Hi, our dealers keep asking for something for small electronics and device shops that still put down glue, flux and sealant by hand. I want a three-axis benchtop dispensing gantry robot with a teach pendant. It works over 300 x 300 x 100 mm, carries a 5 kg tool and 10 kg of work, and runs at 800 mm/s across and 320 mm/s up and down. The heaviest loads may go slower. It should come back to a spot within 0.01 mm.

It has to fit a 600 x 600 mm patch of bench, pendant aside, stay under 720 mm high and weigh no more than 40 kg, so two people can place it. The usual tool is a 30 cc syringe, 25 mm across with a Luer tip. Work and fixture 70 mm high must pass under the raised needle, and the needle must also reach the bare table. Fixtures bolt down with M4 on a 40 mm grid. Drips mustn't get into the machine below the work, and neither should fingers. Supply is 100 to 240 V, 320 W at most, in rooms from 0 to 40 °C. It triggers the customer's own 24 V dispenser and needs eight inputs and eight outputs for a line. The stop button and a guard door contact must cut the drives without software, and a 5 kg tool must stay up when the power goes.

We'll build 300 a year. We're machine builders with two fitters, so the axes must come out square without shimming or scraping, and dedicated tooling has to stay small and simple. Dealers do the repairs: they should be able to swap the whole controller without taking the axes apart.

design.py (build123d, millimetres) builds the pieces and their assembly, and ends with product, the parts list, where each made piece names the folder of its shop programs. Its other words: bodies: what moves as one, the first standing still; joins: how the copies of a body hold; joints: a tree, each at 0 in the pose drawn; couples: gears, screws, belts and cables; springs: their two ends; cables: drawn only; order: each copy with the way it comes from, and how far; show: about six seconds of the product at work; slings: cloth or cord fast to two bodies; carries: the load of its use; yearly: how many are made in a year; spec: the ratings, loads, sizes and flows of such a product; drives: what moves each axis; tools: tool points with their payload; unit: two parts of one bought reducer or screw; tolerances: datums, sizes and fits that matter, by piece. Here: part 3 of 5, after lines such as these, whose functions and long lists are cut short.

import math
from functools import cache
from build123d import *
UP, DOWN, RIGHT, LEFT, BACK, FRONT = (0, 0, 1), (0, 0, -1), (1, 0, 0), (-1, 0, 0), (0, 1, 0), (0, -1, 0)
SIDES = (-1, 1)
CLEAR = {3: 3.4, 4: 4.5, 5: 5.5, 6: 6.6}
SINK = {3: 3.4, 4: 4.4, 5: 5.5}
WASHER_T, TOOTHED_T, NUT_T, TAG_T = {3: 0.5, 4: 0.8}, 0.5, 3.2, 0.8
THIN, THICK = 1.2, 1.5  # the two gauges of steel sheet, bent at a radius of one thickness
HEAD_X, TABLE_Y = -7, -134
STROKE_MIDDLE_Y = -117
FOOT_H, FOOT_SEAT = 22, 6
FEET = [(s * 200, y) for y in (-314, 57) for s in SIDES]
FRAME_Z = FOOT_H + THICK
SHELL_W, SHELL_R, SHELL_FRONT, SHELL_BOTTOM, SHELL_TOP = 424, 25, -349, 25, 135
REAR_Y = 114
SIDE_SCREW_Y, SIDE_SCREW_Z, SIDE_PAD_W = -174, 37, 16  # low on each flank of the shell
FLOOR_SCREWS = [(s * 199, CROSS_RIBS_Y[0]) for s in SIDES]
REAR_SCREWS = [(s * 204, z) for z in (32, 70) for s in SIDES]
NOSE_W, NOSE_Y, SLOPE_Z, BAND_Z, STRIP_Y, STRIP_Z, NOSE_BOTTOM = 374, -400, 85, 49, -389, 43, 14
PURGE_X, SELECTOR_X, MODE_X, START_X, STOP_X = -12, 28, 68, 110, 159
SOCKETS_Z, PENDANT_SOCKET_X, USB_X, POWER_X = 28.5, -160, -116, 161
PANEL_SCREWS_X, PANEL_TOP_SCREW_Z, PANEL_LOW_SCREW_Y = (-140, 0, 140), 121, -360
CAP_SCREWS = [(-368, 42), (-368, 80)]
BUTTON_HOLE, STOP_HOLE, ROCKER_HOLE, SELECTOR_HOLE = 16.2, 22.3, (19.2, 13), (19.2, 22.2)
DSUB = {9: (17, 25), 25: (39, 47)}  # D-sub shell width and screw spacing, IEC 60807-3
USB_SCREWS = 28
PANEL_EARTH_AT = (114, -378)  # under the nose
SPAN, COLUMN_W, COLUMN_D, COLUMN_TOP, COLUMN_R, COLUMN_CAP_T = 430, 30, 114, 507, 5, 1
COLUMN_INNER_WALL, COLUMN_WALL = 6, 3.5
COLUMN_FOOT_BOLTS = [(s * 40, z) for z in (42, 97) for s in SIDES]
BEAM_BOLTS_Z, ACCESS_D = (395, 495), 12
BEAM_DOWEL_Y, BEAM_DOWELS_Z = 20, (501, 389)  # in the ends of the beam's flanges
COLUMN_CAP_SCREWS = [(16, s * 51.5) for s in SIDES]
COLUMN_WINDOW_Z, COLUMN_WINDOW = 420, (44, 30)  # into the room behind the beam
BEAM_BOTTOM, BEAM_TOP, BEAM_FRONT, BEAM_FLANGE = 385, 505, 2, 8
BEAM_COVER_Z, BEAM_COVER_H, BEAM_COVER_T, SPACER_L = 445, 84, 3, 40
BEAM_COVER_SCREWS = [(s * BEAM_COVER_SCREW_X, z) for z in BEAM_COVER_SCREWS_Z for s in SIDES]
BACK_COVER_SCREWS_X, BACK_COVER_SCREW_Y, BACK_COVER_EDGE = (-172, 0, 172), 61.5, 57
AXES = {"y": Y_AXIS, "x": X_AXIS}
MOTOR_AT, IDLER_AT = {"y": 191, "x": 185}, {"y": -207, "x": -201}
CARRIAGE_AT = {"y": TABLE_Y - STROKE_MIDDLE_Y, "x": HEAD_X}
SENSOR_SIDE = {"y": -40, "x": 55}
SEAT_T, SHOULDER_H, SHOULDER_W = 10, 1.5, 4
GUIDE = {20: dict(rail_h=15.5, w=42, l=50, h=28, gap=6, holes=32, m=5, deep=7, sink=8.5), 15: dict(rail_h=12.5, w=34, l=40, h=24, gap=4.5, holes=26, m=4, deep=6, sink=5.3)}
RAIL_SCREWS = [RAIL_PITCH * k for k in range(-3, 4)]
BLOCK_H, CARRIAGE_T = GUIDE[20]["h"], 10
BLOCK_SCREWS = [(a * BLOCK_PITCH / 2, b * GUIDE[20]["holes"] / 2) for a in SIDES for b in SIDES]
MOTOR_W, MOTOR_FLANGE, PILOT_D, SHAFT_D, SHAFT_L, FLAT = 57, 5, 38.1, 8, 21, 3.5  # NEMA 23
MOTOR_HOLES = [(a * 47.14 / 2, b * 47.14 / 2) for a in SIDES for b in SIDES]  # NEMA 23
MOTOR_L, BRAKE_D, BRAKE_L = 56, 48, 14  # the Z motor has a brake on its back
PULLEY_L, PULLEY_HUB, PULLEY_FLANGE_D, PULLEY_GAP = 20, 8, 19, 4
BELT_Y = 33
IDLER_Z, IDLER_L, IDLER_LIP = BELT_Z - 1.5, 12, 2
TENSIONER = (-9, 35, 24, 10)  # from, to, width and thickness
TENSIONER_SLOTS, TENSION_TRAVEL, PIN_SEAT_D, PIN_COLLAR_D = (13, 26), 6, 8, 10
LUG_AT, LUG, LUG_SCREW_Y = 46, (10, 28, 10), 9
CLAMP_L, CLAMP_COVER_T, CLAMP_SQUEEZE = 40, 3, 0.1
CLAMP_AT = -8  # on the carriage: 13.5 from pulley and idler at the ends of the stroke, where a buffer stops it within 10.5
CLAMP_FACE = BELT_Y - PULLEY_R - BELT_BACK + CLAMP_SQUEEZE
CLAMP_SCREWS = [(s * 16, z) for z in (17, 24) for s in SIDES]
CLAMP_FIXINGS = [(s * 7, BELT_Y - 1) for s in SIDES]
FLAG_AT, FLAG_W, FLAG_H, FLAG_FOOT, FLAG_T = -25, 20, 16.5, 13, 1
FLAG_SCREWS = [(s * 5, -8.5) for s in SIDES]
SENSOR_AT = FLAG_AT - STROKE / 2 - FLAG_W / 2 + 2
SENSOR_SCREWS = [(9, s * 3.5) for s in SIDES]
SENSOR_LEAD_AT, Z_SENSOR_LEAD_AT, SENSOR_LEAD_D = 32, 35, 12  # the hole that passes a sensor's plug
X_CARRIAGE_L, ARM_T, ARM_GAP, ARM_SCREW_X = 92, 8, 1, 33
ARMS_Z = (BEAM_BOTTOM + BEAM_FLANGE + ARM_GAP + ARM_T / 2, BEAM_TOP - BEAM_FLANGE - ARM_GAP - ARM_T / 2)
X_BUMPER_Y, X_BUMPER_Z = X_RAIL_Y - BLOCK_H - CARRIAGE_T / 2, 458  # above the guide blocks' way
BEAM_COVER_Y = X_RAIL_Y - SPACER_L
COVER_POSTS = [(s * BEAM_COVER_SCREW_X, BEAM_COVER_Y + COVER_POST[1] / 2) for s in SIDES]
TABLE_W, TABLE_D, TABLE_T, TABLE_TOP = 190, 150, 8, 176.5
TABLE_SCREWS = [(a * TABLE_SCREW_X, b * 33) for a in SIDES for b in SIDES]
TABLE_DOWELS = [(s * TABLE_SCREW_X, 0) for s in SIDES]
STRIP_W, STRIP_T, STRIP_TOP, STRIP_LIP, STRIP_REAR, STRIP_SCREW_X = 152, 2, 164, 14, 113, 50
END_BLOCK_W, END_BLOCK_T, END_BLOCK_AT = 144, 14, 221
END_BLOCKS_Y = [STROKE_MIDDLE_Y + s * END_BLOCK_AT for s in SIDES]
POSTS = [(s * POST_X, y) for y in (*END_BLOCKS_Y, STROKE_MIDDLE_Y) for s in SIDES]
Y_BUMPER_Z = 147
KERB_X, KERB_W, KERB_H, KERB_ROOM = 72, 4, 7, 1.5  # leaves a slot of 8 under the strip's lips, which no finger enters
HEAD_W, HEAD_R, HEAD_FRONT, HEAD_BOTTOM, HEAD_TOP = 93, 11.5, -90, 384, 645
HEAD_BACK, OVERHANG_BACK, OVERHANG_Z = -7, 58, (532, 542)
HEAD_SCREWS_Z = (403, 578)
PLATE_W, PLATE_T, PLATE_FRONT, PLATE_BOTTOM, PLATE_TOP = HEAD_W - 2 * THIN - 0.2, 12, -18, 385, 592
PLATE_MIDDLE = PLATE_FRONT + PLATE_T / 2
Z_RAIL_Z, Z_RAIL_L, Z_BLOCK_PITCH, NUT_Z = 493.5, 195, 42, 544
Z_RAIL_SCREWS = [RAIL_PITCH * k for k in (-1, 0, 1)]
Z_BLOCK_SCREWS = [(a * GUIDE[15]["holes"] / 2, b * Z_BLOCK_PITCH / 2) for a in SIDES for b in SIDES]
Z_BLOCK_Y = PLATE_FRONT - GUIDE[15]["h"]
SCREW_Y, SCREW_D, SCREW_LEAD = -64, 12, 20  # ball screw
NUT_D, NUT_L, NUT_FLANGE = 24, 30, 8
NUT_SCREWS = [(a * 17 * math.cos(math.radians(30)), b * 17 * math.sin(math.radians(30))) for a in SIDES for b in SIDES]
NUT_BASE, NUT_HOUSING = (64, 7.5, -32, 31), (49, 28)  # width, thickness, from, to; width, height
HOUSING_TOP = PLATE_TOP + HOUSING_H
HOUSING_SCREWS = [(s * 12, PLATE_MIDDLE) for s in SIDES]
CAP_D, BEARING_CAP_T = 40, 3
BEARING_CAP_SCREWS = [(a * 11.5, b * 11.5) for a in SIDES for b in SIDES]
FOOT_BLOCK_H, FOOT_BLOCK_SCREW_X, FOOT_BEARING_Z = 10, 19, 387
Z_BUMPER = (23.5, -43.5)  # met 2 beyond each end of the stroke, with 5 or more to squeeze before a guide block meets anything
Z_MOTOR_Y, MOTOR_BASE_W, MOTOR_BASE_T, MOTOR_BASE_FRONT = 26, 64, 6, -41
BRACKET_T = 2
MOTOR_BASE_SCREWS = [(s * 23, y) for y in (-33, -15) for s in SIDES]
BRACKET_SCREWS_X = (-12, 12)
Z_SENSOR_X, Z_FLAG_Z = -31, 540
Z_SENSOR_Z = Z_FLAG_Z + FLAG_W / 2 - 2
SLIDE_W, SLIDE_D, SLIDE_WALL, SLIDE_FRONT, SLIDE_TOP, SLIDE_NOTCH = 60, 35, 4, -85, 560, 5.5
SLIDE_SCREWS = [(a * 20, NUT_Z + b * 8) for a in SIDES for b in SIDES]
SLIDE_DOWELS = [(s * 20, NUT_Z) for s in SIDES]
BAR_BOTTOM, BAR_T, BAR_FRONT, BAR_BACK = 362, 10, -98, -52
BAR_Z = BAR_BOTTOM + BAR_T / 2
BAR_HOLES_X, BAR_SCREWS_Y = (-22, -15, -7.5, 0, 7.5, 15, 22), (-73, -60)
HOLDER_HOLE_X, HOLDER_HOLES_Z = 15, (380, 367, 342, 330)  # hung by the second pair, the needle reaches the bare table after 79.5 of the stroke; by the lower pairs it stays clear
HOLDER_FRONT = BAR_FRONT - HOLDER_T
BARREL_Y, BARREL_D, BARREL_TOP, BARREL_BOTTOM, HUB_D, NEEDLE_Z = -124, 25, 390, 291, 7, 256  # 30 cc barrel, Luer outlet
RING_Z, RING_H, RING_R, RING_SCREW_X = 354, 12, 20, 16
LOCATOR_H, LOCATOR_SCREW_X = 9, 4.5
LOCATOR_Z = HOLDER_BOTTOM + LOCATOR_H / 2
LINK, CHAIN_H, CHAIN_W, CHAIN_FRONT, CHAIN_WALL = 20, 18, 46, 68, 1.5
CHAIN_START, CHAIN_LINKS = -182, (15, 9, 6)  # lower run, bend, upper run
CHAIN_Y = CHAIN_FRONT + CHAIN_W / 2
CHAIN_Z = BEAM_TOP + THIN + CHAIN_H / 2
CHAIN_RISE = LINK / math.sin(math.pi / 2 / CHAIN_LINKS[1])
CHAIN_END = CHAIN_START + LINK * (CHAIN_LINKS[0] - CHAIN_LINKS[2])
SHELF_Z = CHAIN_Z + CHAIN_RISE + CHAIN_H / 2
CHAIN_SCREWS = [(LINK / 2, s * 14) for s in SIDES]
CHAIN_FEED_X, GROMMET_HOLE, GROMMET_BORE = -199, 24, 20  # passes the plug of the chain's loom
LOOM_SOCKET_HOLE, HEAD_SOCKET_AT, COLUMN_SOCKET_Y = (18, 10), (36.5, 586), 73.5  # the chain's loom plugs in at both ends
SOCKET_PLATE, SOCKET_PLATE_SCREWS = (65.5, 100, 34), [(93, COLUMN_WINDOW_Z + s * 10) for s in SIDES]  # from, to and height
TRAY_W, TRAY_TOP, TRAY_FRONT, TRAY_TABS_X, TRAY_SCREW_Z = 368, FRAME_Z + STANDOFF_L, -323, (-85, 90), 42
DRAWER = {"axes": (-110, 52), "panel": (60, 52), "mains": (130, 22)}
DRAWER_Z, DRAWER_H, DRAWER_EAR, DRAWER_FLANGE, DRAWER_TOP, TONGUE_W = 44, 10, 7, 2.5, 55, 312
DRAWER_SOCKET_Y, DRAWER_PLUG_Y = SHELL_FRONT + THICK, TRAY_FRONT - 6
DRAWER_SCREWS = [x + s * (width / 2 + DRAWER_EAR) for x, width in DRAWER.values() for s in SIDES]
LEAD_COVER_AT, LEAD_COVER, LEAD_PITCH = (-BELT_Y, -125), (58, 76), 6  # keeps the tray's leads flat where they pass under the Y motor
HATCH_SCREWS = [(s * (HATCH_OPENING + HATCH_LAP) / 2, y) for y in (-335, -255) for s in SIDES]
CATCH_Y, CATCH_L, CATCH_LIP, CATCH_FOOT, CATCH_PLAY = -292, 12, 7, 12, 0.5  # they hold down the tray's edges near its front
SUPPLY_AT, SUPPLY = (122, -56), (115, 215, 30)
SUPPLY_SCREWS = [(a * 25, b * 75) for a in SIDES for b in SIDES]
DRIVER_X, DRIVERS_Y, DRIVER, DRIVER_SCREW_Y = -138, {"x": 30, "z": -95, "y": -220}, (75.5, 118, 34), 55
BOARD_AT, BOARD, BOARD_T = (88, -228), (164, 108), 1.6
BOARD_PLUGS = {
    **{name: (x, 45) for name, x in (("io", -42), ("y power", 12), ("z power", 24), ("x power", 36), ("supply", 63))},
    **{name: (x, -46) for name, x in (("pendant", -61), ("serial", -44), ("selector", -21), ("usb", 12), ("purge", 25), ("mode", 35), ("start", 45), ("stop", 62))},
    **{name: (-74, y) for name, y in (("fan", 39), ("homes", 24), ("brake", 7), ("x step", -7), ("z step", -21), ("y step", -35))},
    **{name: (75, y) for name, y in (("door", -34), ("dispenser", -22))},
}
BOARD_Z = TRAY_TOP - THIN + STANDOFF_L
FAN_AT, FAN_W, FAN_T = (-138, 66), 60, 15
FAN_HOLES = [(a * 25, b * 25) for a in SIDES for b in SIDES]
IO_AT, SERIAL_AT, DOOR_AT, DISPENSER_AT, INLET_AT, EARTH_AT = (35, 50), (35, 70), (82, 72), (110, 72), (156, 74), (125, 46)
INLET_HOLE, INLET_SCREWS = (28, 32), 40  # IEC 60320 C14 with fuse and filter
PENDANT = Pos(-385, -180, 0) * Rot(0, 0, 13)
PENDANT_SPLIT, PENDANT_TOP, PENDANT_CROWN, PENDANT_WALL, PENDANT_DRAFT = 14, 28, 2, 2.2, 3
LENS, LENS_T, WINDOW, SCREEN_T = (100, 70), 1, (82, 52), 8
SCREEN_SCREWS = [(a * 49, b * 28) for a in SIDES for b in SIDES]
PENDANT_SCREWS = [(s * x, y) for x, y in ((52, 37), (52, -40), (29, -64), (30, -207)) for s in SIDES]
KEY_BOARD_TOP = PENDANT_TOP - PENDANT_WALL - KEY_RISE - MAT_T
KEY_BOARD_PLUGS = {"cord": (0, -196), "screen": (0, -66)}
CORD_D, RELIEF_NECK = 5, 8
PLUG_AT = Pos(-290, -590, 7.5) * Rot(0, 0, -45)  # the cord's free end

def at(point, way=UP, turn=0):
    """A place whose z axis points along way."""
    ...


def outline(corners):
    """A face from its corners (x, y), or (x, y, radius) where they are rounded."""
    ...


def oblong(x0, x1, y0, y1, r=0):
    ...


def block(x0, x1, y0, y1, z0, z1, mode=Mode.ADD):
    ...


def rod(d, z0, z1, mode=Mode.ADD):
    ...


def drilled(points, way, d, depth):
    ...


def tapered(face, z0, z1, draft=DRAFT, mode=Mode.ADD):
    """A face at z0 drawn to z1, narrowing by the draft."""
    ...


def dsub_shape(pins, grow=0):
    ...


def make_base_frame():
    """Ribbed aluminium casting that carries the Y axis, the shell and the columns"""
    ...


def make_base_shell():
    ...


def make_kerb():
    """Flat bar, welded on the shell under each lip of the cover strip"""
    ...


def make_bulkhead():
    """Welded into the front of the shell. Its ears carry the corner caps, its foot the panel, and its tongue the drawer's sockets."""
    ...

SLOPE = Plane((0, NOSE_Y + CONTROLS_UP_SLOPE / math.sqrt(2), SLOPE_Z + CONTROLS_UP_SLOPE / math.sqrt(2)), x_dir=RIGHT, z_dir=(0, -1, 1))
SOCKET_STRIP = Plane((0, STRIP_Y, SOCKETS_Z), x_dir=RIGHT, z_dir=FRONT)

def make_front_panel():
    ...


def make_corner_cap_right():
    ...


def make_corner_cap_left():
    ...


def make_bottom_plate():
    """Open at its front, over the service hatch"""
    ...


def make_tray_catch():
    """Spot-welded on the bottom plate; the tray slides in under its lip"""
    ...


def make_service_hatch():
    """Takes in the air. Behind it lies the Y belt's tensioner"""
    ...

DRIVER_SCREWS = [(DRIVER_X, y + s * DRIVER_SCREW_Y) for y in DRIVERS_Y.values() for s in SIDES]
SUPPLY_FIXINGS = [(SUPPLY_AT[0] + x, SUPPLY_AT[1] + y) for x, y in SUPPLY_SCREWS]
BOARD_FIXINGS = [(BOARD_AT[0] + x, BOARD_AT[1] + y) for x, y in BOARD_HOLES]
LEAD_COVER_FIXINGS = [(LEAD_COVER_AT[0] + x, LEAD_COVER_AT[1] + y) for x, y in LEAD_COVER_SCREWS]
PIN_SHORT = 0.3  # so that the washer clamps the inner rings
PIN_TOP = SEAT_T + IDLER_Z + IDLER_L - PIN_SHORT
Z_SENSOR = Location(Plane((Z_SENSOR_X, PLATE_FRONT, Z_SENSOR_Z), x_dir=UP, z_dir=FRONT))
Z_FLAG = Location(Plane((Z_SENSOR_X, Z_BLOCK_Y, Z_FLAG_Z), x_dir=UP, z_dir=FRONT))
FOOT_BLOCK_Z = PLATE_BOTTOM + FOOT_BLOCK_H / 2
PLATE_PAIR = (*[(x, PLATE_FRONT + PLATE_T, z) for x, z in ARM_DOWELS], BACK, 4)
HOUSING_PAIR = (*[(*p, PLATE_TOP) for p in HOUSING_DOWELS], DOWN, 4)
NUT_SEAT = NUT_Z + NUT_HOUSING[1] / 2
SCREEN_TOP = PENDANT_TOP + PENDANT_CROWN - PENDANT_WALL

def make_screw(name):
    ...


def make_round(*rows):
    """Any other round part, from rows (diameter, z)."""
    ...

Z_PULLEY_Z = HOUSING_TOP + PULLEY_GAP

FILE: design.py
def make_snap_bezel(hole, flange, depth, sheet=THIN):
    """A snap-in switch body: panel face at z = 0, a barb on each end."""
    half, across = hole[0] / 2 - 0.1, hole[1] / 2 - 0.1
    with BuildPart() as bezel:
        with BuildSketch():
            RectangleRounded(*flange, 1)
        extrude(amount=2)
        block(-half, half, -across, across, -depth, 0)
        with BuildSketch(Plane.XZ):
            add(outline([(half - 1, -sheet), (half + 0.6, -sheet), (half, -sheet - 5), (half - 1, -sheet - 5)]))
            mirror(about=Plane.YZ)
        extrude(amount=2.5, both=True)
        for s in SIDES:  # the barbs stand on spring arms
            block(s * (half - 2), s * (half - 0.8), -across, across, 2 - depth, 0, Mode.SUBTRACT)
        block(-4, 4, -2.4, 2.4, -depth - 5, -depth)
    return bezel.part


def make_loom_socket():
    """Snap-in socket, with a window for its plug's latch."""
    with BuildPart() as socket:
        add(make_snap_bezel(LOOM_SOCKET_HOLE, (21, 13), 16, BRACKET_T))
        block(-6, 6, -3.2, 3.2, -8, 2, Mode.SUBTRACT)
        block(-2.3, 2.3, 0, LOOM_SOCKET_HOLE[1], -7.5, -4.5, Mode.SUBTRACT)
    return socket.part


def make_loom_plug():
    """As it sits in its socket. The latch lies on one side, and keys it."""
    with BuildPart() as plug:
        block(-6.5, 6.5, -4, 4, 2, 11)
        block(-5.9, 5.9, -3.1, 3.1, -7.5, 2)
        block(-2.5, 2.5, 1.2, 4, -8, 7, Mode.SUBTRACT)
        with BuildSketch(Plane.YZ):
            add(outline([(2.1, 7), (2.1, -7), (3.1, -7), (3.8, -5), (3.8, -4.5), (3.1, -4.5), (3.1, 7)]))
        extrude(amount=2, both=True)
    return plug.part


def drawer_half(width, tail):
    """Flange on z = 0, and behind it the body that takes the leads."""
    with BuildPart(mode=Mode.PRIVATE) as half:
        with BuildSketch():
            RectangleRounded(width + 2 * DRAWER_EAR + 10, DRAWER_H + 4, 2)
            with GridLocations(width + 2 * DRAWER_EAR, 0, 2, 1):
                Circle(3.8 / 2, mode=Mode.SUBTRACT)
        extrude(amount=DRAWER_FLANGE)
        block(-width / 2, width / 2, -DRAWER_H / 2, DRAWER_H / 2, -tail, 0)
    return half.part


def make_drawer_socket(width):
    """Its funnel finds the plug."""
    half, across, mouth = width / 2 + 0.2, DRAWER_H / 2 + 0.2, DRAWER_PLUG_Y - DRAWER_SOCKET_Y - DRAWER_FLANGE - 1.5
    with BuildPart() as socket:
        add(drawer_half(width, 13.5))
        block(-half - 1.8, half + 1.8, -across - 1.8, across + 1.8, 0, mouth)
        block(-half, half, -across, across, DRAWER_FLANGE + 1, mouth, Mode.SUBTRACT)
        tapered(oblong(-half - 1.2, half + 1.2, -across - 1.2, across + 1.2), mouth, mouth - 1.2, 45, Mode.SUBTRACT)
    return socket.part


def make_drawer_plug(width):
    tip = DRAWER_PLUG_Y - DRAWER_SOCKET_Y - DRAWER_FLANGE - 2.5
    with BuildPart() as plug:
        add(drawer_half(width, 12))
        block(-width / 2, width / 2, -DRAWER_H / 2, DRAWER_H / 2, 0, tip)
        chamfer(plug.edges().group_by(Axis.Z)[-1], 1)
    return plug.part


def make_rocker_switch():
    return make_snap_bezel(ROCKER_HOLE, (21, 15), 11)


def make_rocker():
    with BuildPart() as rocker:
        with BuildSketch(Plane.XZ):
            add(outline([(-7.5, 2), (7.5, 2), (7.5, 5), (0, 3.2), (-7.5, 2.8)]))
        extrude(amount=4.8, both=True)
    return rocker.part


def make_selector():
    """Two-digit push-wheel switch."""
    with BuildPart() as selector:
        add(make_snap_bezel(SELECTOR_HOLE, (23, 25), 24))
        with GridLocations(8, 17, 2, 2):
            block(-2.5, 2.5, -1.5, 1.5, 2, 4.5)
        with GridLocations(8, 0, 2, 1):
            block(-2.2, 2.2, -3.5, 3.5, 1, 2, Mode.SUBTRACT)
    return selector.part


def make_start_bezel():
    with BuildPart() as bezel:
        block(-9, 9, -12, 12, 0, 6)
        rod(16, -12, 0)
        rod(13, -26, -12)
    return bezel.part


def make_start_lens():
    with BuildPart() as lens:
        block(-7.5, 7.5, -10.5, 10.5, 6, 10)
        fillet(lens.edges().group_by(Axis.Z)[-1], 1)
    return lens.part


def make_dsub(pins):
    """D-sub socket behind a panel: flange face at z = 0."""
    spacing = DSUB[pins][1]
    with BuildPart() as socket:
        with BuildSketch():
            RectangleRounded(spacing + 6, 12.5, 1)
        extrude(amount=-4)
        extrude(dsub_shape(pins), 6, dir=UP)
        extrude(dsub_shape(pins), 10, dir=DOWN)
        drilled([(s * spacing / 2, 0, 0) for s in SIDES], UP, 3, 4)
        drilled([(2.77 * (k - (pins - 1) / 2) / 2, 1.42 * (-1) ** k, 6) for k in range(pins)], UP, 1.1, 3)
    return socket.part


def make_usb_socket():
    with BuildPart() as socket:
        with BuildSketch():
            SlotOverall(USB_SCREWS + 8, 11)
        extrude(amount=-7)
        block(-8, 8, -5, 5, -18, 0)
        block(-7.2, 7.2, -3.6, 3.6, 0, 1.6)
        block(-6.3, 6.3, -2.6, 2.6, -8, 1.6, Mode.SUBTRACT)  # USB type A
        block(-5.5, 5.5, 0.4, 2.2, -8, 1)
        drilled([(s * USB_SCREWS / 2, 0, 0) for s in SIDES], UP, 3, 6)
    return socket.part


def make_mains_inlet():
    with BuildPart() as inlet:
        with BuildSketch():
            RectangleRounded(INLET_SCREWS + 8, INLET_HOLE[1] + 3, 4)
        extrude(amount=2)
        block(0.3 - INLET_HOLE[0] / 2, INLET_HOLE[0] / 2 - 0.3, 0.3 - INLET_HOLE[1] / 2, INLET_HOLE[1] / 2 - 0.3, -28, 0)
        with BuildSketch(Plane.XY.offset(2)):
            add(outline([(-12.2, 14), (-12.2, 2), (-8, -2.3), (8, -2.3), (12.2, 2), (12.2, 14)]))
        extrude(amount=-17, mode=Mode.SUBTRACT)
        with Locations((-7, 8), (0, 4), (7, 8)):
            block(-1, 1, -2, 2, -15, -1)
        block(-11, 11, -13, -6, 2, 2.6)  # fuse drawer
        drilled([(s * INLET_SCREWS / 2, 0, 2) for s in SIDES], UP, CLEAR[3], 2)
    return inlet.part


def make_fan():
    with BuildPart() as fan:
        with BuildSketch():
            RectangleRounded(FAN_W, FAN_W, 4)
            Circle(FAN_W / 2 - 1.5, mode=Mode.SUBTRACT)
            with Locations(*FAN_HOLES):
                Circle(4.3 / 2, mode=Mode.SUBTRACT)
        extrude(amount=FAN_T)
        rod(26, 0, FAN_T - 1)
        with PolarLocations(0, 4):
            block(0, FAN_W / 2 - 1, -1.5, 1.5, 0, 2)
        with PolarLocations(19, 7):
            with Locations(Pos(0, 0, 8) * Rot(35, 0, 0)):
                Box(14.5, 13, 1)
    return fan.part


def make_power_supply():
    width, length, high = SUPPLY
    with BuildPart() as supply:
        block(-width / 2, width / 2, -length / 2, length / 2, 0, high)
        block(-width / 2 + 2, width / 2 - 2, length / 2 - 14, length / 2, 18, high, Mode.SUBTRACT)
        with Locations((0, length / 2 - 7)), GridLocations(9.5, 0, 9, 1):  # terminals
            rod(6, 18, 20)
        drilled([(0, -60, high)], UP, 56, 1)
        drilled([(*p, 0) for p in SUPPLY_SCREWS], DOWN, 4, 6)
    return supply.part


def make_driver():
    """Three-phase microstepping driver on its heat sink, with a signal plug and a power plug on its +x side."""
    width, length, high = DRIVER
    with BuildPart() as driver:
        block(-width / 2, width / 2 - 10, -length / 2, length / 2, 0, 3)
        block(-width / 2, width / 2 - 10, 9 - length / 2, length / 2 - 9, 0, high)
        with GridLocations(7, 0, 8, 1):
            block(-7, -3, -length, length, high - 8, high, Mode.SUBTRACT)
        block(width / 2 - 10, width / 2, -45, -15, 10, 24)
        block(width / 2 - 10, width / 2, 10, 45, 10, 24)
        drilled([(0, s * DRIVER_SCREW_Y, 3) for s in SIDES], UP, CLEAR[4], 3)
    return driver.part


def make_earth_lug():
    with BuildPart() as lug:
        rod(9, 0, TAG_T)
        block(0, 14, -2.5, 2.5, 0, TAG_T)
        block(8, 14, -2.5, 2.5, 0, 4)
        rod(4.3, 0, TAG_T, Mode.SUBTRACT)
    return lug.part


def make_toothed_washer():
    with BuildPart() as washer:
        with BuildSketch():
            Circle(8 / 2)
            Circle(4.3 / 2, mode=Mode.SUBTRACT)
            with PolarLocations(8 / 2, 8):
                Rectangle(2, 1, mode=Mode.SUBTRACT)
        extrude(amount=TOOTHED_T)
    return washer.part


def make_rocker_boot():
    """Pushed over the back of the power rocker; the leads come out through its end."""
    half, across = (round(0.46 * side, 1) for side in ROCKER_HOLE)  # before it is stretched on
    with BuildPart() as boot:
        extrude(Plane.XY.offset(-6.5) * oblong(-half - 2, half + 2, -across - 2, across + 2, 2), 13.5, dir=DOWN)
        block(-half, half, -across, across, -19, 0, Mode.SUBTRACT)
        block(-4.5, 4.5, -3.5, 3.5, -21, 0, Mode.SUBTRACT)
    return boot.part


def make_grommet():
    lip = GROMMET_HOLE + 4
    return make_round((GROMMET_BORE, -THIN - 1.5), (lip, -THIN - 1.5), (lip, -THIN), (GROMMET_HOLE, -THIN), (GROMMET_HOLE, 0), (lip, 0), (lip, 1.5), (GROMMET_BORE, 1.5))


def make_screen():
    with BuildPart() as screen:
        block(-45, 45, -30, 30, 0, SCREEN_T - 0.3)
        block(-53, 53, -32, 32, -BOARD_T, 0)
        drilled([(*p, 0) for p in SCREEN_SCREWS], UP, 3.2, BOARD_T)
    return screen.part


def make_cord_relief():
    """The moulded bush of the pendant's cord; its neck lies in the shells' notch."""
    ribs = [row for k in range(4) for row in ((11 - k, 1 + 4 * k), (11 - k, 3.5 + 4 * k), (8 - k / 2, 3.5 + 4 * k), (8 - k / 2, 5 + 4 * k))]
    inner = -PENDANT_WALL - 0.5
    return make_round((CORD_D, inner - 2), (12, inner - 2), (12, inner), (RELIEF_NECK, inner), (RELIEF_NECK, 0.1), (12, 0.1), (12, 1), *ribs, (CORD_D, 17))


def make_pendant_plug():
    """D-sub 9 plug, its cord along -x."""
    with BuildPart() as plug:
        with BuildSketch():
            add(outline([(0, -6, 1), (14, -16, 4), (38, -16, 1), (38, 16, 1), (14, 16, 4), (0, 6, 1)]))
        extrude(amount=7.5, both=True)
        extrude(Plane.YZ.offset(38) * dsub_shape(9, 0.5), 6, dir=RIGHT)
    return plug.part


# ---------------------------------------------------------------- places

HERE = Location()
HEAD = Pos(HEAD_X, 0, 0)
CARRIAGES = {a: AXES[a] * Pos(CARRIAGE_AT[a], 0) for a in AXES}
CLAMPS = [c * Pos(CLAMP_AT, 0) for c in CARRIAGES.values()]
MOTORS = [AXES[a] * Pos(MOTOR_AT[a], BELT_Y, -SEAT_T) for a in AXES]
Z_MOTOR = HEAD * Pos(0, Z_MOTOR_Y, HOUSING_TOP) * Rot(0, 0, 180)
SCREW_AXIS = HEAD * Pos(0, SCREW_Y, 0)
PULLEYS = [motor * Pos(0, 0, PULLEY_GAP) for motor in (*MOTORS, Z_MOTOR)] + [SCREW_AXIS * Pos(0, 0, Z_PULLEY_Z)]
IDLERS = [AXES[a] * Pos(IDLER_AT[a], BELT_Y, IDLER_Z) for a in AXES]
TENSIONERS = [AXES[a] * Pos(IDLER_AT[a], BELT_Y, -SEAT_T) for a in AXES]
TENSIONER_WASHERS = [t * at((x, 0, -TENSIONER[3]), DOWN) for t in TENSIONERS for x in TENSIONER_SLOTS]
LUGS = [t * Pos(LUG_AT, 0) for t in TENSIONERS]
SENSORS = [AXES[a] * Pos(SENSOR_AT, SENSOR_SIDE[a]) for a in AXES] + [HEAD * Z_SENSOR]
FLAGS = [CARRIAGES[a] * Pos(FLAG_AT, SENSOR_SIDE[a], BLOCK_H) for a in AXES] + [HEAD * Z_FLAG]
Z_GUIDE = HEAD * Location(Plane((0, PLATE_FRONT, 0), x_dir=UP, z_dir=FRONT))

COLUMNS = [Pos(s * SPAN / 2, COLUMN_D / 2, 0) * Rot(0, 0, 90 - 90 * s) for s in SIDES]
END_BLOCKS = [Pos(0, y, SHELL_TOP) * Rot(0, 0, turn) for y, turn in zip(END_BLOCKS_Y, (0, 180))]
BUMPERS = (
    [end * at((0, END_BLOCK_T / 2, Y_BUMPER_Z - SHELL_TOP), BACK) for end in END_BLOCKS]
    + [at((s * SPAN / 2, X_BUMPER_Y, X_BUMPER_Z), (-s, 0, 0)) for s in SIDES]
    + [HEAD * at((*Z_BUMPER, PLATE_BOTTOM + FOOT_BLOCK_H), UP), HEAD * at((*Z_BUMPER, PLATE_TOP), DOWN)]
)
MOTOR_BASE_WASHERS = [HEAD * Pos(*p, HOUSING_TOP + MOTOR_BASE_T) for p in MOTOR_BASE_SCREWS]
REAR_FACE = Plane((0, REAR_Y + THICK, 0), x_dir=LEFT, z_dir=BACK)
BARREL_AXIS = HEAD * Pos(0, BARREL_Y, 0)
KEYPAD = PENDANT * Pos(0, 0, KEY_BOARD_TOP)
LOOM_SOCKETS = [at((BRACKET_T - SPAN / 2, COLUMN_SOCKET_Y, COLUMN_WINDOW_Z), RIGHT, 90), HEAD * at((HEAD_SOCKET_AT[0], OVERHANG_BACK, HEAD_SOCKET_AT[1]), BACK, 90)]
DRAWER_SOCKETS = [at((x, DRAWER_SOCKET_Y, DRAWER_Z), BACK) for x, _ in DRAWER.values()]
DRAWER_PLUGS = [at((x, DRAWER_PLUG_Y, DRAWER_Z), FRONT) for x, _ in DRAWER.values()]
# The dowels of 4: the piece that each is pressed into, and the mouth of its seat
DOWELS = (
    [("Saddle-1", Pos(x, TABLE_Y + y, TABLE_TOP - TABLE_T)) for x, y in TABLE_DOWELS]
    + [("X carriage-1", HEAD * at(p, FRONT)) for p in PLATE_PAIR[:2]]
    + [("Beam-1", at((s * SPAN / 2, BEAM_DOWEL_Y, z), (s, 0, 0))) for s in SIDES for z in BEAM_DOWELS_Z]
    + [("Z plate-1", HEAD * Pos(*p)) for p in HOUSING_PAIR[:2]]
    + [("Nut block-1", HEAD * at((x, SLIDE_FRONT + SLIDE_WALL, z), FRONT)) for x, z in SLIDE_DOWELS]
)


def on_slope(x, z=0, turn=0):
    return Location(SLOPE) * Pos(x, 0, z) * Rot(0, 0, turn)


def on_strip(x, z=0):
    return Location(SOCKET_STRIP) * Pos(x, 0, z)


def on_rear(spot, z=0):
    """On the rear cover, seen from behind; z runs outward from its outer face."""
    return Location(REAR_FACE) * Pos(-spot[0], spot[1], z)


DSUBS = [(on_strip(PENDANT_SOCKET_X, -THIN), 9, THIN), (on_rear(SERIAL_AT, -THICK), 9, THICK), (on_rear(IO_AT, -THICK), 25, THICK)]
FAN = on_rear(FAN_AT, -THICK) * Rot(180, 0, 0)
# On an earth stud: toothed washer, nut, ring terminals, toothed washer, nut
EARTH_STUDS = [on_rear(EARTH_AT) * Rot(180, 0, 0), Pos(*PANEL_EARTH_AT, NOSE_BOTTOM)]
EARTH_SEATS = [stud * Pos(0, 0, sheet + z) for stud, sheet, tags in zip(EARTH_STUDS, (THICK, THIN), (2, 1)) for z in (0, TOOTHED_T + NUT_T + tags * TAG_T)]
EARTH_LUGS = [EARTH_SEATS[k] * Pos(0, 0, TOOTHED_T + NUT_T + z) * Rot(0, 0, turn) for k, z, turn in ((0, 0, 180), (0, TAG_T, 0), (2, 0, 0))]
# Toothed washers bite through the paint, and carry the earth from the rear cover to the frame, and from there to the shell.
REAR_SEATS, SHELL_SEATS = [on_rear(p) for p in REAR_SCREWS], [Pos(*p, SHELL_TOP) for p in POSTS[4:]]

# Screws: what they are, and where each one's head bears
SCREWS = {
    "Rail screw": ("ISO4762 M5x16", [AXES[a] * Pos(x, 0, GUIDE[20]["rail_h"] - GUIDE[20]["sink"]) for a in AXES for x in RAIL_SCREWS]),
    "Guide block screw, thread lock": ("ISO4762 M5x10", [c * Pos(*p, BLOCK_H + CARRIAGE_T - SINK[5]) for c in CARRIAGES.values() for p in BLOCK_SCREWS]),
    "Motor screw": ("ISO4762 M4x12", [m * at((*p, -MOTOR_FLANGE), DOWN) for m in (*MOTORS, Z_MOTOR) for p in MOTOR_HOLES]),
    "Pulley set screw, thread lock": ("ISO4026 M4x5", [p * at((x * (FLAT + 5), y * (FLAT + 5), PULLEY_HUB / 2), (x, y, 0)) for p in PULLEYS for x, y, _ in (RIGHT, BACK)]),
    "Idler screw, thread lock": ("ISO7380 M3x6", [t * Pos(0, 0, PIN_TOP + PIN_SHORT + WASHER_T[3]) for t in TENSIONERS]),
    "Tensioner screw": ("ISO4762 M4x20", [w * Pos(0, 0, WASHER_T[4]) for w in TENSIONER_WASHERS]),
    "Lug screw": ("ISO4762 M4x20", [lug * at((0, s * LUG_SCREW_Y, -LUG[2]), DOWN) for lug in LUGS for s in SIDES]),
    "Tension bolt": ("ISO4017 M4x25", [t * at((TENSIONER[1] + 25, 0, -LUG[2] / 2), RIGHT) for t in TENSIONERS]),
    "Belt cover screw, thread lock": ("ISO10642 M3x8", [c * at((x, CLAMP_FACE - CLAMP_COVER_T, z), FRONT) for c in CLAMPS for x, z in CLAMP_SCREWS]),
    "Belt block screw": ("ISO4762 M4x12", [c * Pos(*p, BLOCK_H + CARRIAGE_T - SINK[4]) for c in CLAMPS for p in CLAMP_FIXINGS]),
    "Sensor screw": ("ISO4762 M3x8", [s * Pos(*p, 3) for s in SENSORS for p in SENSOR_SCREWS]),
    "Flag screw, thread lock": ("ISO7380 M3x6", [f * at((*p, -FLAG_T), DOWN) for f in FLAGS for p in FLAG_SCREWS]),
    "Shell screw": ("ISO7380 M4x8", [seat * Pos(0, 0, TOOTHED_T) for seat in SHELL_SEATS]),
    "Side screw": ("ISO7380 M4x10", [at((s * SHELL_W / 2, SIDE_SCREW_Y, SIDE_SCREW_Z), (s, 0, 0)) for s in SIDES]),
    "End block screw": ("ISO4762 M4x20", [Pos(*p, SHELL_TOP + 10) for p in POSTS[:4]]),
    "Strip screw": ("ISO7380 M4x8", [Pos(s * STRIP_SCREW_X, y, STRIP_TOP) for y in END_BLOCKS_Y for s in SIDES]),
    "Table screw": ("ISO4762 M4x12", [Pos(x, TABLE_Y + y, TABLE_TOP - SINK[4]) for x, y in TABLE_SCREWS]),
    "Corner cap screw": ("TAPPING 2.9x9.5", [at((s * (NOSE_W / 2 - THICK), y, z), (-s, 0, 0)) for s in SIDES for y, z in CAP_SCREWS]),
    "Panel screw": ("ISO7380 M3x6", [at((x, SHELL_FRONT + THICK, PANEL_TOP_SCREW_Z), BACK) for x in PANEL_SCREWS_X] + [at((x, PANEL_LOW_SCREW_Y, NOSE_BOTTOM), DOWN) for x in PANEL_SCREWS_X]),
    "USB screw": ("ISO7380 M3x6", [on_strip(USB_X + s * USB_SCREWS / 2) for s in SIDES]),
    "Foot screw": ("ISO4762 M5x16", [at((*p, FOOT_H - FOOT_SEAT), DOWN) for p in FEET]),
    "Bottom screw": ("ISO7380 M4x8", [at((*p, FOOT_H), DOWN) for p in FLOOR_SCREWS]),
    "Hatch screw": ("ISO7380 M3x6", [at((*p, FOOT_H - THICK), DOWN) for p in HATCH_SCREWS]),
    "Rear screw": ("ISO7380 M4x8", [on_rear((x, TRAY_SCREW_Z)) for x in TRAY_TABS_X] + [seat * Pos(0, 0, TOOTHED_T) for seat in REAR_SEATS]),
    "Supply screw": ("ISO7380 M4x6", [at((*p, TRAY_TOP - THIN), DOWN) for p in SUPPLY_FIXINGS]),
    "Driver screw": ("ISO7380 M4x8", [Pos(*p, TRAY_TOP + 3) for p in DRIVER_SCREWS]),
    "Board screw": ("ISO7380 M3x6", [Pos(*p, BOARD_Z + BOARD_T) for p in BOARD_FIXINGS]),
    "Lead cover screw": ("ISO7380 M3x6", [Pos(*p, BOARD_Z + THIN) for p in LEAD_COVER_FIXINGS]),
    "Drawer socket screw": ("ISO7380 M3x8", [at((x, DRAWER_SOCKET_Y + DRAWER_FLANGE, DRAWER_Z), BACK) for x in DRAWER_SCREWS]),
    "Drawer plug screw": ("ISO7380 M3x8", [at((x, DRAWER_PLUG_Y - DRAWER_FLANGE, DRAWER_Z), FRONT) for x in DRAWER_SCREWS]),
    "Fan screw": ("ISO7380 M4x22", [on_rear(FAN_AT) * Pos(*p) for p in FAN_HOLES]),
    "Inlet screw": ("ISO7380 M3x6", [on_rear(INLET_AT, 2) * Pos(s * INLET_SCREWS / 2, 0) for s in SIDES]),
    "Column bolt": ("ISO4762 M6x20", [c * at((COLUMN_INNER_WALL, y, z), RIGHT) for c in COLUMNS for y, z in COLUMN_FOOT_BOLTS]),
    "Beam bolt": ("ISO4762 M6x20", [c * at((COLUMN_INNER_WALL, 0, z), RIGHT) for c in COLUMNS for z in BEAM_BOLTS_Z]),
    "Column cap screw": ("ISO7380 M3x6", [c * Pos(*p, COLUMN_TOP + COLUMN_CAP_T) for c in COLUMNS for p in COLUMN_CAP_SCREWS]),
    "Front cover screw": ("ISO7380 M3x8", [at((x, BEAM_COVER_Y - BEAM_COVER_T, z), FRONT) for x, z in BEAM_COVER_SCREWS]),
    "Cover post screw": ("ISO7380 M3x16", [at((*p, BEAM_BOTTOM), DOWN) for p in COVER_POSTS]),
    "Socket plate screw": ("ISO7380 M3x8", [at((BRACKET_T - SPAN / 2, *p), RIGHT) for p in SOCKET_PLATE_SCREWS]),
    "Beam cover screw": ("ISO7380 M3x6", [at((x, BACK_COVER_SCREW_Y, z), way) for z, way in ((BEAM_TOP + THIN, UP), (BEAM_BOTTOM - THIN, DOWN)) for x in BACK_COVER_SCREWS_X]),
    "Chain screw": ("ISO7380 M3x6", [Pos(CHAIN_START + x, CHAIN_Y + y, BEAM_TOP + THIN + CHAIN_WALL) for x, y in CHAIN_SCREWS] + [at((CHAIN_END + x, CHAIN_Y + y, SHELF_Z - CHAIN_WALL), DOWN) for x, y in CHAIN_SCREWS]),
    "Z plate screw": ("ISO4762 M4x16", [HEAD * at((s * ARM_SCREW_X, PLATE_FRONT + SINK[4], z), FRONT) for z in ARMS_Z for s in SIDES]),
    "Z rail screw": ("ISO4762 M4x16", [Z_GUIDE * Pos(Z_RAIL_Z + z, 0, GUIDE[15]["rail_h"] - GUIDE[15]["sink"]) for z in Z_RAIL_SCREWS]),
    "Nut block screw, thread lock": ("ISO4762 M4x8", [HEAD * at((x, Z_BLOCK_Y - NUT_BASE[1] + SINK[4], NUT_Z + z), FRONT) for x, z in Z_BLOCK_SCREWS]),
    "Ball nut screw": ("ISO4762 M4x16", [SCREW_AXIS * Pos(*p, NUT_SEAT + NUT_FLANGE) for p in NUT_SCREWS]),
    "Foot block screw": ("ISO4762 M4x16", [HEAD * at((s * FOOT_BLOCK_SCREW_X, PLATE_FRONT + PLATE_T - SINK[4], FOOT_BLOCK_Z), BACK) for s in SIDES]),
    "Housing screw": ("ISO4762 M5x25", [HEAD * Pos(*p, HOUSING_TOP - SINK[5]) for p in HOUSING_SCREWS]),
    "Bearing cap screw": ("ISO4762 M3x8", [SCREW_AXIS * Pos(*p, HOUSING_TOP + BEARING_CAP_T) for p in BEARING_CAP_SCREWS]),
    "Motor base screw": ("ISO4762 M4x16", [w * Pos(0, 0, WASHER_T[4]) for w in MOTOR_BASE_WASHERS]),
    "Bracket screw, thread lock": ("ISO7380 M3x6", [HEAD * at((x, OVERHANG_BACK, HOUSING_TOP + MOTOR_BASE_T / 2), BACK) for x in BRACKET_SCREWS_X]),
    "Slide screw": ("ISO7380 M4x10", [HEAD * at((x, SLIDE_FRONT, z), FRONT) for x, z in SLIDE_SCREWS]),
    "Tool bar screw": ("ISO7380 M4x10", [HEAD * at((s * SLIDE_W / 2, y, BAR_Z), (s, 0, 0)) for s in SIDES for y in BAR_SCREWS_Y]),
    "Head cover screw": ("ISO7380 M3x6", [HEAD * at((s * HEAD_W / 2, PLATE_MIDDLE, z), (s, 0, 0)) for s in SIDES for z in HEAD_SCREWS_Z]),
    "Holder screw": ("ISO4762 M4x12", [HEAD * at((s * HOLDER_HOLE_X, HOLDER_FRONT + SINK[4], BAR_Z), FRONT) for s in SIDES]),
    "Ring screw": ("ISO4762 M3x10", [HEAD * at((s * x, BAR_FRONT - SINK[3], z), BACK) for x, z in ((RING_SCREW_X, RING_Z), (LOCATOR_SCREW_X, LOCATOR_Z)) for s in SIDES]),
    "Tip set screw": ("ISO4026 M3x5", [BARREL_AXIS * at((0, -HUB_D / 2 - 5, LOCATOR_Z), FRONT)]),
    "Screen screw": ("TAPPING 2.9x8", [PENDANT * at((*p, SCREEN_TOP - SCREEN_T - BOARD_T), DOWN) for p in SCREEN_SCREWS]),
    "Pendant screw": ("TAPPING 2.9x9.5", [PENDANT * at((*p, PENDANT_SPLIT - 2), DOWN) for p in PENDANT_SCREWS]),
}
CLINCH_M3 = (
    [at((x, SHELL_FRONT - THIN, PANEL_TOP_SCREW_Z), FRONT) for x in PANEL_SCREWS_X]
    + [Pos(x, PANEL_LOW_SCREW_Y, NOSE_BOTTOM + THIN + THICK) for x in PANEL_SCREWS_X]
    + [on_rear(INLET_AT, -THICK) * at((s * INLET_SCREWS / 2, 0, 0), DOWN) for s in SIDES]
    + [at((CHAIN_START + x, CHAIN_Y + y, BEAM_TOP), DOWN) for x, y in CHAIN_SCREWS]
    + [Pos(CHAIN_END + x, CHAIN_Y + y, SHELF_Z + BRACKET_T) for x, y in CHAIN_SCREWS]
    + [Pos(*p, FRAME_Z) for p in HATCH_SCREWS[:2]]
    + [at((x, SHELL_FRONT, DRAWER_Z), FRONT) for x in DRAWER_SCREWS]
    + [at((x, DRAWER_PLUG_Y + THIN, DRAWER_Z), BACK) for x in DRAWER_SCREWS]
    + [Pos(*p, FRAME_Z) for p in HATCH_SCREWS[2:]]
)
CLINCH_M4 = [at((*p, TRAY_TOP - THIN), DOWN) for p in DRIVER_SCREWS] + [at((x, REAR_Y - THIN, TRAY_SCREW_Z), FRONT) for x in TRAY_TABS_X]


def screws(name):
    size, places = SCREWS[name]
    return [place * make_screw(size) for place in places]


def copies(piece, places):
    return [place * piece for place in places]


# ---------------------------------------------------------------- cables


def cable(d, colour, *corners, on_head=0):
    """A cable round its corners (x, y, z), or (x, y, z, radius); the last ones may ride on the head."""
    spots = [Vector(*tuple(c)[:3]) for c in corners]
    ways = [(b - a).normalized() for a, b in zip(spots, spots[1:])]
    marks = [(0, spots[0], ways[0])]
    for k, (a, b) in enumerate(zip(ways, ways[1:]), 1):
        reach = (*corners[k], 3 * d)[3] * math.tan(math.radians(a.get_angle(b)) / 2)
        marks += [(k, spots[k] - a * reach, a), (k, spots[k] + b * reach, b)]
    marks.append((len(ways), spots[-1], ways[-1]))
    marks = [mark for mark, before in zip(marks, [None] + marks) if not before or (mark[1] - before[1]).length > 0.5]
    through = [["head" if k >= len(spots) - on_head else "frame", [round(v, 2) for v in point], [round(v, 4) for v in way]] for k, point, way in marks]
    return {"d": d, "finish": f"{colour} plastic", "through": through}


def to_board(name, z, dx=0, plug=0):
    """The last corner of a lead, at height z, and its end in a plug of the motion board."""
    x, y = BOARD_AT[0] + BOARD_PLUGS[name][0] + dx, BOARD_AT[1] + BOARD_PLUGS[name][1]
    return (x, y, z), (x, y, BOARD_Z + BOARD_T + plug)


def to_driver(axis, terminal, z):
    x, y = DRIVER_X + DRIVER[0] / 2 - 5, DRIVERS_Y[axis] + {"step": -30, "power": 18, "motor": 31}[terminal]
    return (x, y, z), (x, y, TRAY_TOP + 24)


def supply_terminal(k):
    """From the left: three plus, three minus, earth, neutral, live."""
    return Vector(SUPPLY_AT[0] + 9.5 * (k - 5), SUPPLY_AT[1] + SUPPLY[1] / 2 - 7, TRAY_TOP + 20)


def from_slope(x, depth, z):
    """From the back of a control straight inward, down to the height z."""
    back = on_slope(x, -depth).position
    return back, back + Vector(0, 1, -1) * (back.Z - z)


def to_socket(name, dx, z):
    """The last corner of a fixed lead, at height z, and its end in a drawer socket."""
    x, y = DRAWER[name][0] + dx, DRAWER_SOCKET_Y - 7.5
    return (x, y, z), (x, y, DRAWER_Z + DRAWER_H / 2)


def from_plug(name, dx, z):
    """Out of a drawer plug, up to the height z."""
    x, y = DRAWER[name][0] + dx, DRAWER_PLUG_Y + 7
    return (x, y, DRAWER_Z + DRAWER_H / 2), (x, y, z)


def switch_leads(name, x, depth, dx, z, tray_dx):
    fixed = [cable(1.6, colour, *from_slope(x + 1.25 * s, depth, 76 + s), *to_socket("panel", dx + 1.25 * s, z + s * math.copysign(1, DRAWER["panel"][0] + dx - x))) for colour, s in zip(("red", "black"), SIDES)]
    return [*fixed, cable(3, "grey", *from_plug("panel", tray_dx, 62), *to_board(name, 62))]


def mains_leads():
    """Live and neutral from the inlet to the rocker, and from there to the supply; earth from the inlet to the stud, and on to supply and panel."""
    leads, rocker = [], on_strip(POWER_X, -16).position
    for colour, s, terminal, rise in (("brown", 1, supply_terminal(9), 8), ("blue", -1, supply_terminal(8), 12)):
        pin, lane = on_rear((INLET_AT[0] + 7 * s, INLET_AT[1] + 8), -28).position, TRAY_W / 2 + 1.5 * s
        to_inlet = [(lane, 70 + 2 * s, 72), (pin.X, 70 + 2 * s, pin.Z), pin]
        to_supply = [(lane, 54 + 2 * s, terminal.Z + rise), (terminal.X + 8, 54 + 2 * s, terminal.Z + rise), terminal + Vector(0, 0, rise), terminal]
        for tab, z, dx, end in ((1.3, 65, 2 * s - 7, to_inlet), (-1.3, 58, 2 * s + 1, to_supply)):
            start, y = rocker + Vector(2.5 * s, 0, tab), rocker.Y + 9 - 1.5 * tab
            leads.append(cable(2.2, colour, start, (start.X, y, start.Z), (start.X, y, z + 1.5 * s), *to_socket("mains", dx - 4 * s, z + 1.5 * s)))
            leads.append(cable(2.2, colour, *from_plug("mains", dx, z), (lane, -295 - 3 * s, z), (lane, 20, z), *end))
    crimp, rear, front = [(lug * Pos(14, 0, 2)).position for lug in EARTH_LUGS]
    pin, terminal, lane = on_rear(INLET_AT, -28).position, supply_terminal(7), TRAY_W / 2
    upper, lower, tail = crimp + Vector(0, 0, 1.1), crimp - Vector(0, 0, 1.1), DRAWER["mains"][0] + 8
    leads.append(cable(2.2, "green-yellow", upper, (pin.X, upper.Y, upper.Z), (pin.X, 77, upper.Z), (pin.X, 77, pin.Z), pin))
    leads.append(cable(2.2, "green-yellow", lower, lower + Vector(9, 0, 0), (terminal.X, 80, lower.Z), (terminal.X, 64, terminal.Z + 8), terminal + Vector(0, 0, 8), terminal))
    leads.append(cable(2.2, "green-yellow", rear, rear - Vector(9, 0, 0), (rear.X - 9, 62, 38), (lane, 62, 38), (lane, -305, DRAWER_Z), (tail, -305, DRAWER_Z), (tail, DRAWER_PLUG_Y + 12, DRAWER_Z)))
    leads.append(cable(2.2, "green-yellow", front, (tail, front.Y, front.Z), (tail, front.Y, DRAWER_Z), (tail, DRAWER_SOCKET_Y - 13.5, DRAWER_Z)))
    return leads


AISLE_X, FLAT_Z = DRIVER_X + DRIVER[0] / 2 + 19, TRAY_TOP + 2.2


def off_driver(axis, terminal):
    """Out of a driver's plug, and down on to the tray beside it."""
    top, end = to_driver(axis, terminal, 68)
    return end, top, (AISLE_X, *top[1:]), (AISLE_X, top[1], FLAT_Z)


def off_plug(dx):
    """Out of the back of the axes' drawer plug, and down on to the tray."""
    x = DRAWER["axes"][0] + dx
    return (x, DRAWER_PLUG_Y + 12, DRAWER_Z), (x, DRAWER_PLUG_Y + 22, DRAWER_Z), (x, DRAWER_PLUG_Y + 45, FLAT_Z)


def under_cover(k, start, end, z):
    """Flat across the Y motor's way, in the k-th place under the lead cover, and up to the height z."""
    y = LEAD_COVER_AT[1] + LEAD_PITCH * k
    return (start, y, FLAT_Z), (end, y, FLAT_Z), (end, y, z)


def along_wall(dx, x, z, y, column_x):
    """From the axes' drawer socket along the left wall, clear of the drawer, and into the column."""
    return *to_socket("axes", dx, z)[::-1], (x, -290, z), (x, y, z), (column_x, y, z)


def through_chain(d, y, up, rise_x, drop_x):
    """The loom that plugs in at the column and at the head."""
    bend_x, r, upper = CHAIN_START + LINK * CHAIN_LINKS[0] + CHAIN_RISE / 2, CHAIN_RISE / 2, CHAIN_Z + CHAIN_RISE
    start, end = [(socket * Pos(0, 0, 11)).position + Vector(0, 0, up) for socket in LOOM_SOCKETS]
    rise = [start, (rise_x, start.Y, start.Z), (rise_x, start.Y + 7, 445), (CHAIN_FEED_X, y, 480), (CHAIN_FEED_X, y, CHAIN_Z)]
    return cable(d, "black", *rise, (bend_x, y, CHAIN_Z, r), (bend_x, y, upper, r), (drop_x, y, upper), (drop_x, y, end.Z), (end.X, y, end.Z), end, on_head=5)


def on_head(d, *corners):
    return cable(d, "black", *[(HEAD * Pos(*c)).position for c in corners], on_head=len(corners))


def sensor_lead(k, hole=SENSOR_LEAD_AT):
    """From above the hole in a home sensor's wall, into its plug."""
    return (SENSORS[k] * Pos(hole, 0, 3)).position, (SENSORS[k] * Pos(19, 0, 3)).position


MOTOR_SOCKETS = [(motor * Pos(-MOTOR_W / 2 - 7, 0, 6 - MOTOR_L)).position for motor in MOTORS]
Y_HOLE, X_HOLE, Z_HOLE = sensor_lead(0)[0], sensor_lead(1)[0], Z_SENSOR_Z + Z_SENSOR_LEAD_AT
COLUMN_SOCKET_END = (LOOM_SOCKETS[0] * Pos(0.1 - LOOM_SOCKET_HOLE[0] / 2, 0, -12)).position
HEAD_SOCKET_BACK, BRAKE_Z = OVERHANG_BACK - 16, HOUSING_TOP - MOTOR_L - BRAKE_L / 2
CORD_START = (PENDANT * Pos(*KEY_BOARD_PLUGS["cord"], KEY_BOARD_TOP - BOARD_T - 4)).position
CABLES = [
    *mains_leads(),
    # 24 V to the board
    cable(3, "red", supply_terminal(3), supply_terminal(3) + Vector(0, 0, 15), (155, -60, 67), *to_board("supply", 67, -2.5, 12)),
    cable(3, "black", supply_terminal(4), supply_terminal(4) + Vector(0, 0, 15), (160, -58, 67), *to_board("supply", 67, 2.5, 12)),
    # On the tray: power, and step and direction, to the drivers; home sensors, brake and fan
    cable(4, "#7a1f1f", *off_driver("y", "power"), *under_cover(-4, AISLE_X, 38, 72), *to_board("y power", 72)),
    cable(4, "#7a1f1f", *off_driver("z", "power"), *under_cover(4, AISLE_X, 38, 73), *to_board("z power", 73)),
    cable(4, "#7a1f1f", *off_driver("x", "power"), *under_cover(2, -98, 38, 68), *to_board("x power", 68)),
    cable(4, "grey", *off_driver("y", "step"), *under_cover(-3, -92, 33, 66), (33, -240, 66), *to_board("y step", 66)),
    cable(4, "grey", *off_driver("z", "step"), *under_cover(0, AISLE_X, 28, 66)[1:], (28, -228, 66), *to_board("z step", 66)),
    cable(4, "grey", *off_driver("x", "step"), *under_cover(3, -89, 23, 71), (23, -214, 71), *to_board("x step", 71)),
    cable(4, "black", *off_plug(13), *under_cover(-2, -97, 14, 60), *to_board("homes", 60)),
    cable(3, "black", *off_plug(7), *under_cover(-1, -103, 18.5, 65), (18.5, -205, 65), *to_board("brake", 65)),
    cable(3, "black", (FAN_AT[0] + FAN_W / 2, REAR_Y - 10, 42), (-97, REAR_Y - 10, 42), (-104, 70, FLAT_Z), *under_cover(1, -104, 8, 54), (8, -165, 54), *to_board("fan", 54)),
    # On the tray: from the drivers to the drawer plug
    *[cable(5, "black", *from_plug("axes", dx, 71), (DRAWER["axes"][0] + dx, DRIVERS_Y[a] + 4, 71), *to_driver(a, "motor", 71)) for a, dx in (("x", -21), ("z", -14), ("y", -7))],
    # Y motor and sensor
    cable(5, "black", *to_socket("axes", 13, 72)[::-1], (-56, -320, 72), (-56, -70, 72), (MOTOR_SOCKETS[0].X, -10, MOTOR_SOCKETS[0].Z), MOTOR_SOCKETS[0]),
    cable(3, "black", *to_socket("axes", 21, 80)[::-1], (-65, -340, 80), (Y_HOLE.X, -340, 80), (Y_HOLE.X, Y_HOLE.Y, 80), *sensor_lead(0)),
    # X motor and sensor
    cable(5, "black", *along_wall(-21, -184, 73, 55, -231), (-231, 61, 417), (80, 61, 417), (80, MOTOR_SOCKETS[1].Y, 417), (80, *tuple(MOTOR_SOCKETS[1])[1:]), MOTOR_SOCKETS[1]),
    cable(3, "black", *along_wall(-15, -184, 68, 55, -237), (-237, 61, 425), (-190, 61, 425), (X_HOLE.X, 80, 425), (X_HOLE.X, 80, X_HOLE.Z), *sensor_lead(1)),
    # Z motor, and Z sensor with the brake: up the column, through the chain, and in the head
    cable(5, "black", *along_wall(-8, -178.5, 73, 61.5, -231), (-225, 71, 300), COLUMN_SOCKET_END + Vector(0, -2.5, 0)),
    cable(4, "black", *along_wall(-1, -178.5, 68, 60, -237), (-237, 76, 200), (-225, 76, 320), COLUMN_SOCKET_END + Vector(0, 2.5, 0)),
    through_chain(5, 94, -3, -181, -22),
    through_chain(4, 88, 3, -188, -15),
    on_head(5, (34, HEAD_SOCKET_BACK, HEAD_SOCKET_AT[1]), (32, Z_MOTOR_Y, HEAD_SOCKET_AT[1]), (32, Z_MOTOR_Y, HOUSING_TOP + 11 - MOTOR_L)),
    on_head(2.5, (39, HEAD_SOCKET_BACK, HEAD_SOCKET_AT[1] - 6), (39, Z_MOTOR_Y, HEAD_SOCKET_AT[1] - 6), (39, Z_MOTOR_Y, BRAKE_Z), (BRAKE_D / 2, Z_MOTOR_Y, BRAKE_Z)),
    on_head(
        3, (39, HEAD_SOCKET_BACK, HEAD_SOCKET_AT[1] + 6), (39, -2, HEAD_SOCKET_AT[1] + 6), (39, -2, BRAKE_Z), (Z_SENSOR_X - 4, -2, BRAKE_Z), (Z_SENSOR_X, 4, Z_HOLE),
        (Z_SENSOR_X, PLATE_FRONT - 3, Z_HOLE), (Z_SENSOR_X, PLATE_FRONT - 3, Z_SENSOR_Z + 19),
    ),
    # Front panel: to its drawer socket, and on from the plug
    *switch_leads("purge", PURGE_X, 26, -22, 57, 1),
    *switch_leads("mode", MODE_X, 16, 6, 58, 8),
    *switch_leads("start", START_X, 26, 14, 66, 15),
    *switch_leads("stop", STOP_X, 34, 22, 58, 22),
    cable(4, "grey", *from_slope(SELECTOR_X, 29, 76), *to_socket("panel", -3, 76)),
    cable(4, "grey", on_strip(PENDANT_SOCKET_X, -THIN - 10).position, (PENDANT_SOCKET_X, -365, SOCKETS_Z), (PENDANT_SOCKET_X, -365, 64), (28, -365, 64), *to_socket("panel", -11, 64)),
    cable(3.5, "black", on_strip(USB_X, -THIN - 18).position, (USB_X, -357, SOCKETS_Z), (DRAWER["panel"][0], -357, SOCKETS_Z), (DRAWER["panel"][0], -357, DRAWER_Z - DRAWER_H / 2)),
    *[cable(4, "grey", *from_plug("panel", dx, 62), *to_board(name, 62)) for name, dx in (("pendant", -22), ("selector", -14), ("usb", -6))],
    # Rear cover
    cable(7, "grey", on_rear(IO_AT, -THICK - 10).position, on_rear(IO_AT, -60).position, (46, -60, 62), *to_board("io", 62)),
    cable(4, "grey", on_rear(SERIAL_AT, -THICK - 10).position, on_rear(SERIAL_AT, -35).position, (57, 20, 58), (57, -250, 58), *to_board("serial", 58)),
    cable(4, "grey", on_rear(DOOR_AT, -12).position, on_rear(DOOR_AT, -45).position, (170, -30, 72), (170, -200, 72), (150, -235, 72), *to_board("door", 72)),
    cable(4, "grey", on_rear(DISPENSER_AT, -12).position, on_rear(DISPENSER_AT, -45).position, (176, -10, 72), (176, -220, 72), *to_board("dispenser", 72)),
    cable(CORD_D, "#ddd8c8", CORD_START, *[(PENDANT * Pos(0, y, z)).position for y, z in ((-209, PENDANT_SPLIT), (-245, PENDANT_SPLIT))], (-328, -470, CORD_D / 2, 60), (*tuple((PLUG_AT * Pos(-55, 0)).position)[:2], CORD_D / 2, 60), (PLUG_AT * Pos(-15, 0)).position, PLUG_AT.position),
    cable(1, "white", *[(PENDANT * Pos(0, y, z)).position for y, z in ((-32, SCREEN_TOP - SCREEN_T - 1), (-45, SCREEN_TOP - SCREEN_T - 1), (KEY_BOARD_PLUGS["screen"][1], KEY_BOARD_TOP - BOARD_T))]),
]

if __name__ == "__main__":
    assembly = Compound(children=[
        HERE * make_base_frame(),  # Base frame-1
        HERE * make_base_shell(),  # Base shell-1

        *copies(make_kerb(), [Pos(s * KERB_X, STROKE_MIDDLE_Y, SHELL_TOP) for s in SIDES]),  # Kerb
        HERE * make_bulkhead(),  # Bulkhead-1
        HERE * make_front_panel(),  # Front panel-1
        Pos(-NOSE_W / 2, 0, 0) * make_corner_cap_left(),  # Corner cap left-1
        Pos(NOSE_W / 2, 0, 0) * make_corner_cap_right(),  # Corner cap right-1
        Pos(0, 0, FOOT_H) * make_bottom_plate(),  # Bottom plate-1
        *copies(make_tray_catch(), [Pos(0, CATCH_Y, 0) * Rot(0, 0, turn) for turn in (0, 180)]),  # Tray catch
        Pos(0, 0, FOOT_H - THICK) * make_service_hatch(),  # Service hatch-1
        *copies(make_round((11, 0), (20, 0), (22, 1), (26, FOOT_H), (5.5, FOOT_H), (5.5, FOOT_H - FOOT_SEAT), (11, FOOT_H - FOOT_SEAT)), [Pos(*p) for p in FEET]),  # Foot
        on_slope(PURGE_X) * make_round((0, -26), (13, -26), (13, -12), (16, -12), (16, 0), (19, 0), (19, 6), (0, 6)),  # Purge button-1
        on_slope(PURGE_X) * make_round((0, 6), (16, 6), (16, 9), (13, 10.5), (0, 11)),  # Purge lens-1
        on_slope(SELECTOR_X) * make_selector(),  # Program selector-1
        on_slope(MODE_X, 0, 90) * make_rocker_switch(),  # Mode switch-1
        on_slope(MODE_X, 0, 90) * make_rocker(),  # Mode rocker-1
        on_strip(POWER_X) * make_rocker_switch(),  # Power switch-1
        on_strip(POWER_X) * make_rocker(),  # Power rocker-1
        on_strip(POWER_X) * make_rocker_boot(),  # Rocker boot-1
        on_slope(START_X) * make_start_bezel(),  # Start button-1
        on_slope(START_X) * make_start_lens(),  # Start lens-1
        on_slope(STOP_X) * make_round((0, -34), (21, -34), (21, -14), (22, -14), (22, 1), (28, 1), (28, 6), (16, 6), (16, 9), (0, 9)),  # Stop button-1
        on_slope(STOP_X) * make_round((0, 9), (30, 9), (31, 11), (31, 17), (28, 20), (18, 22), (0, 22.5)),  # Stop mushroom-1
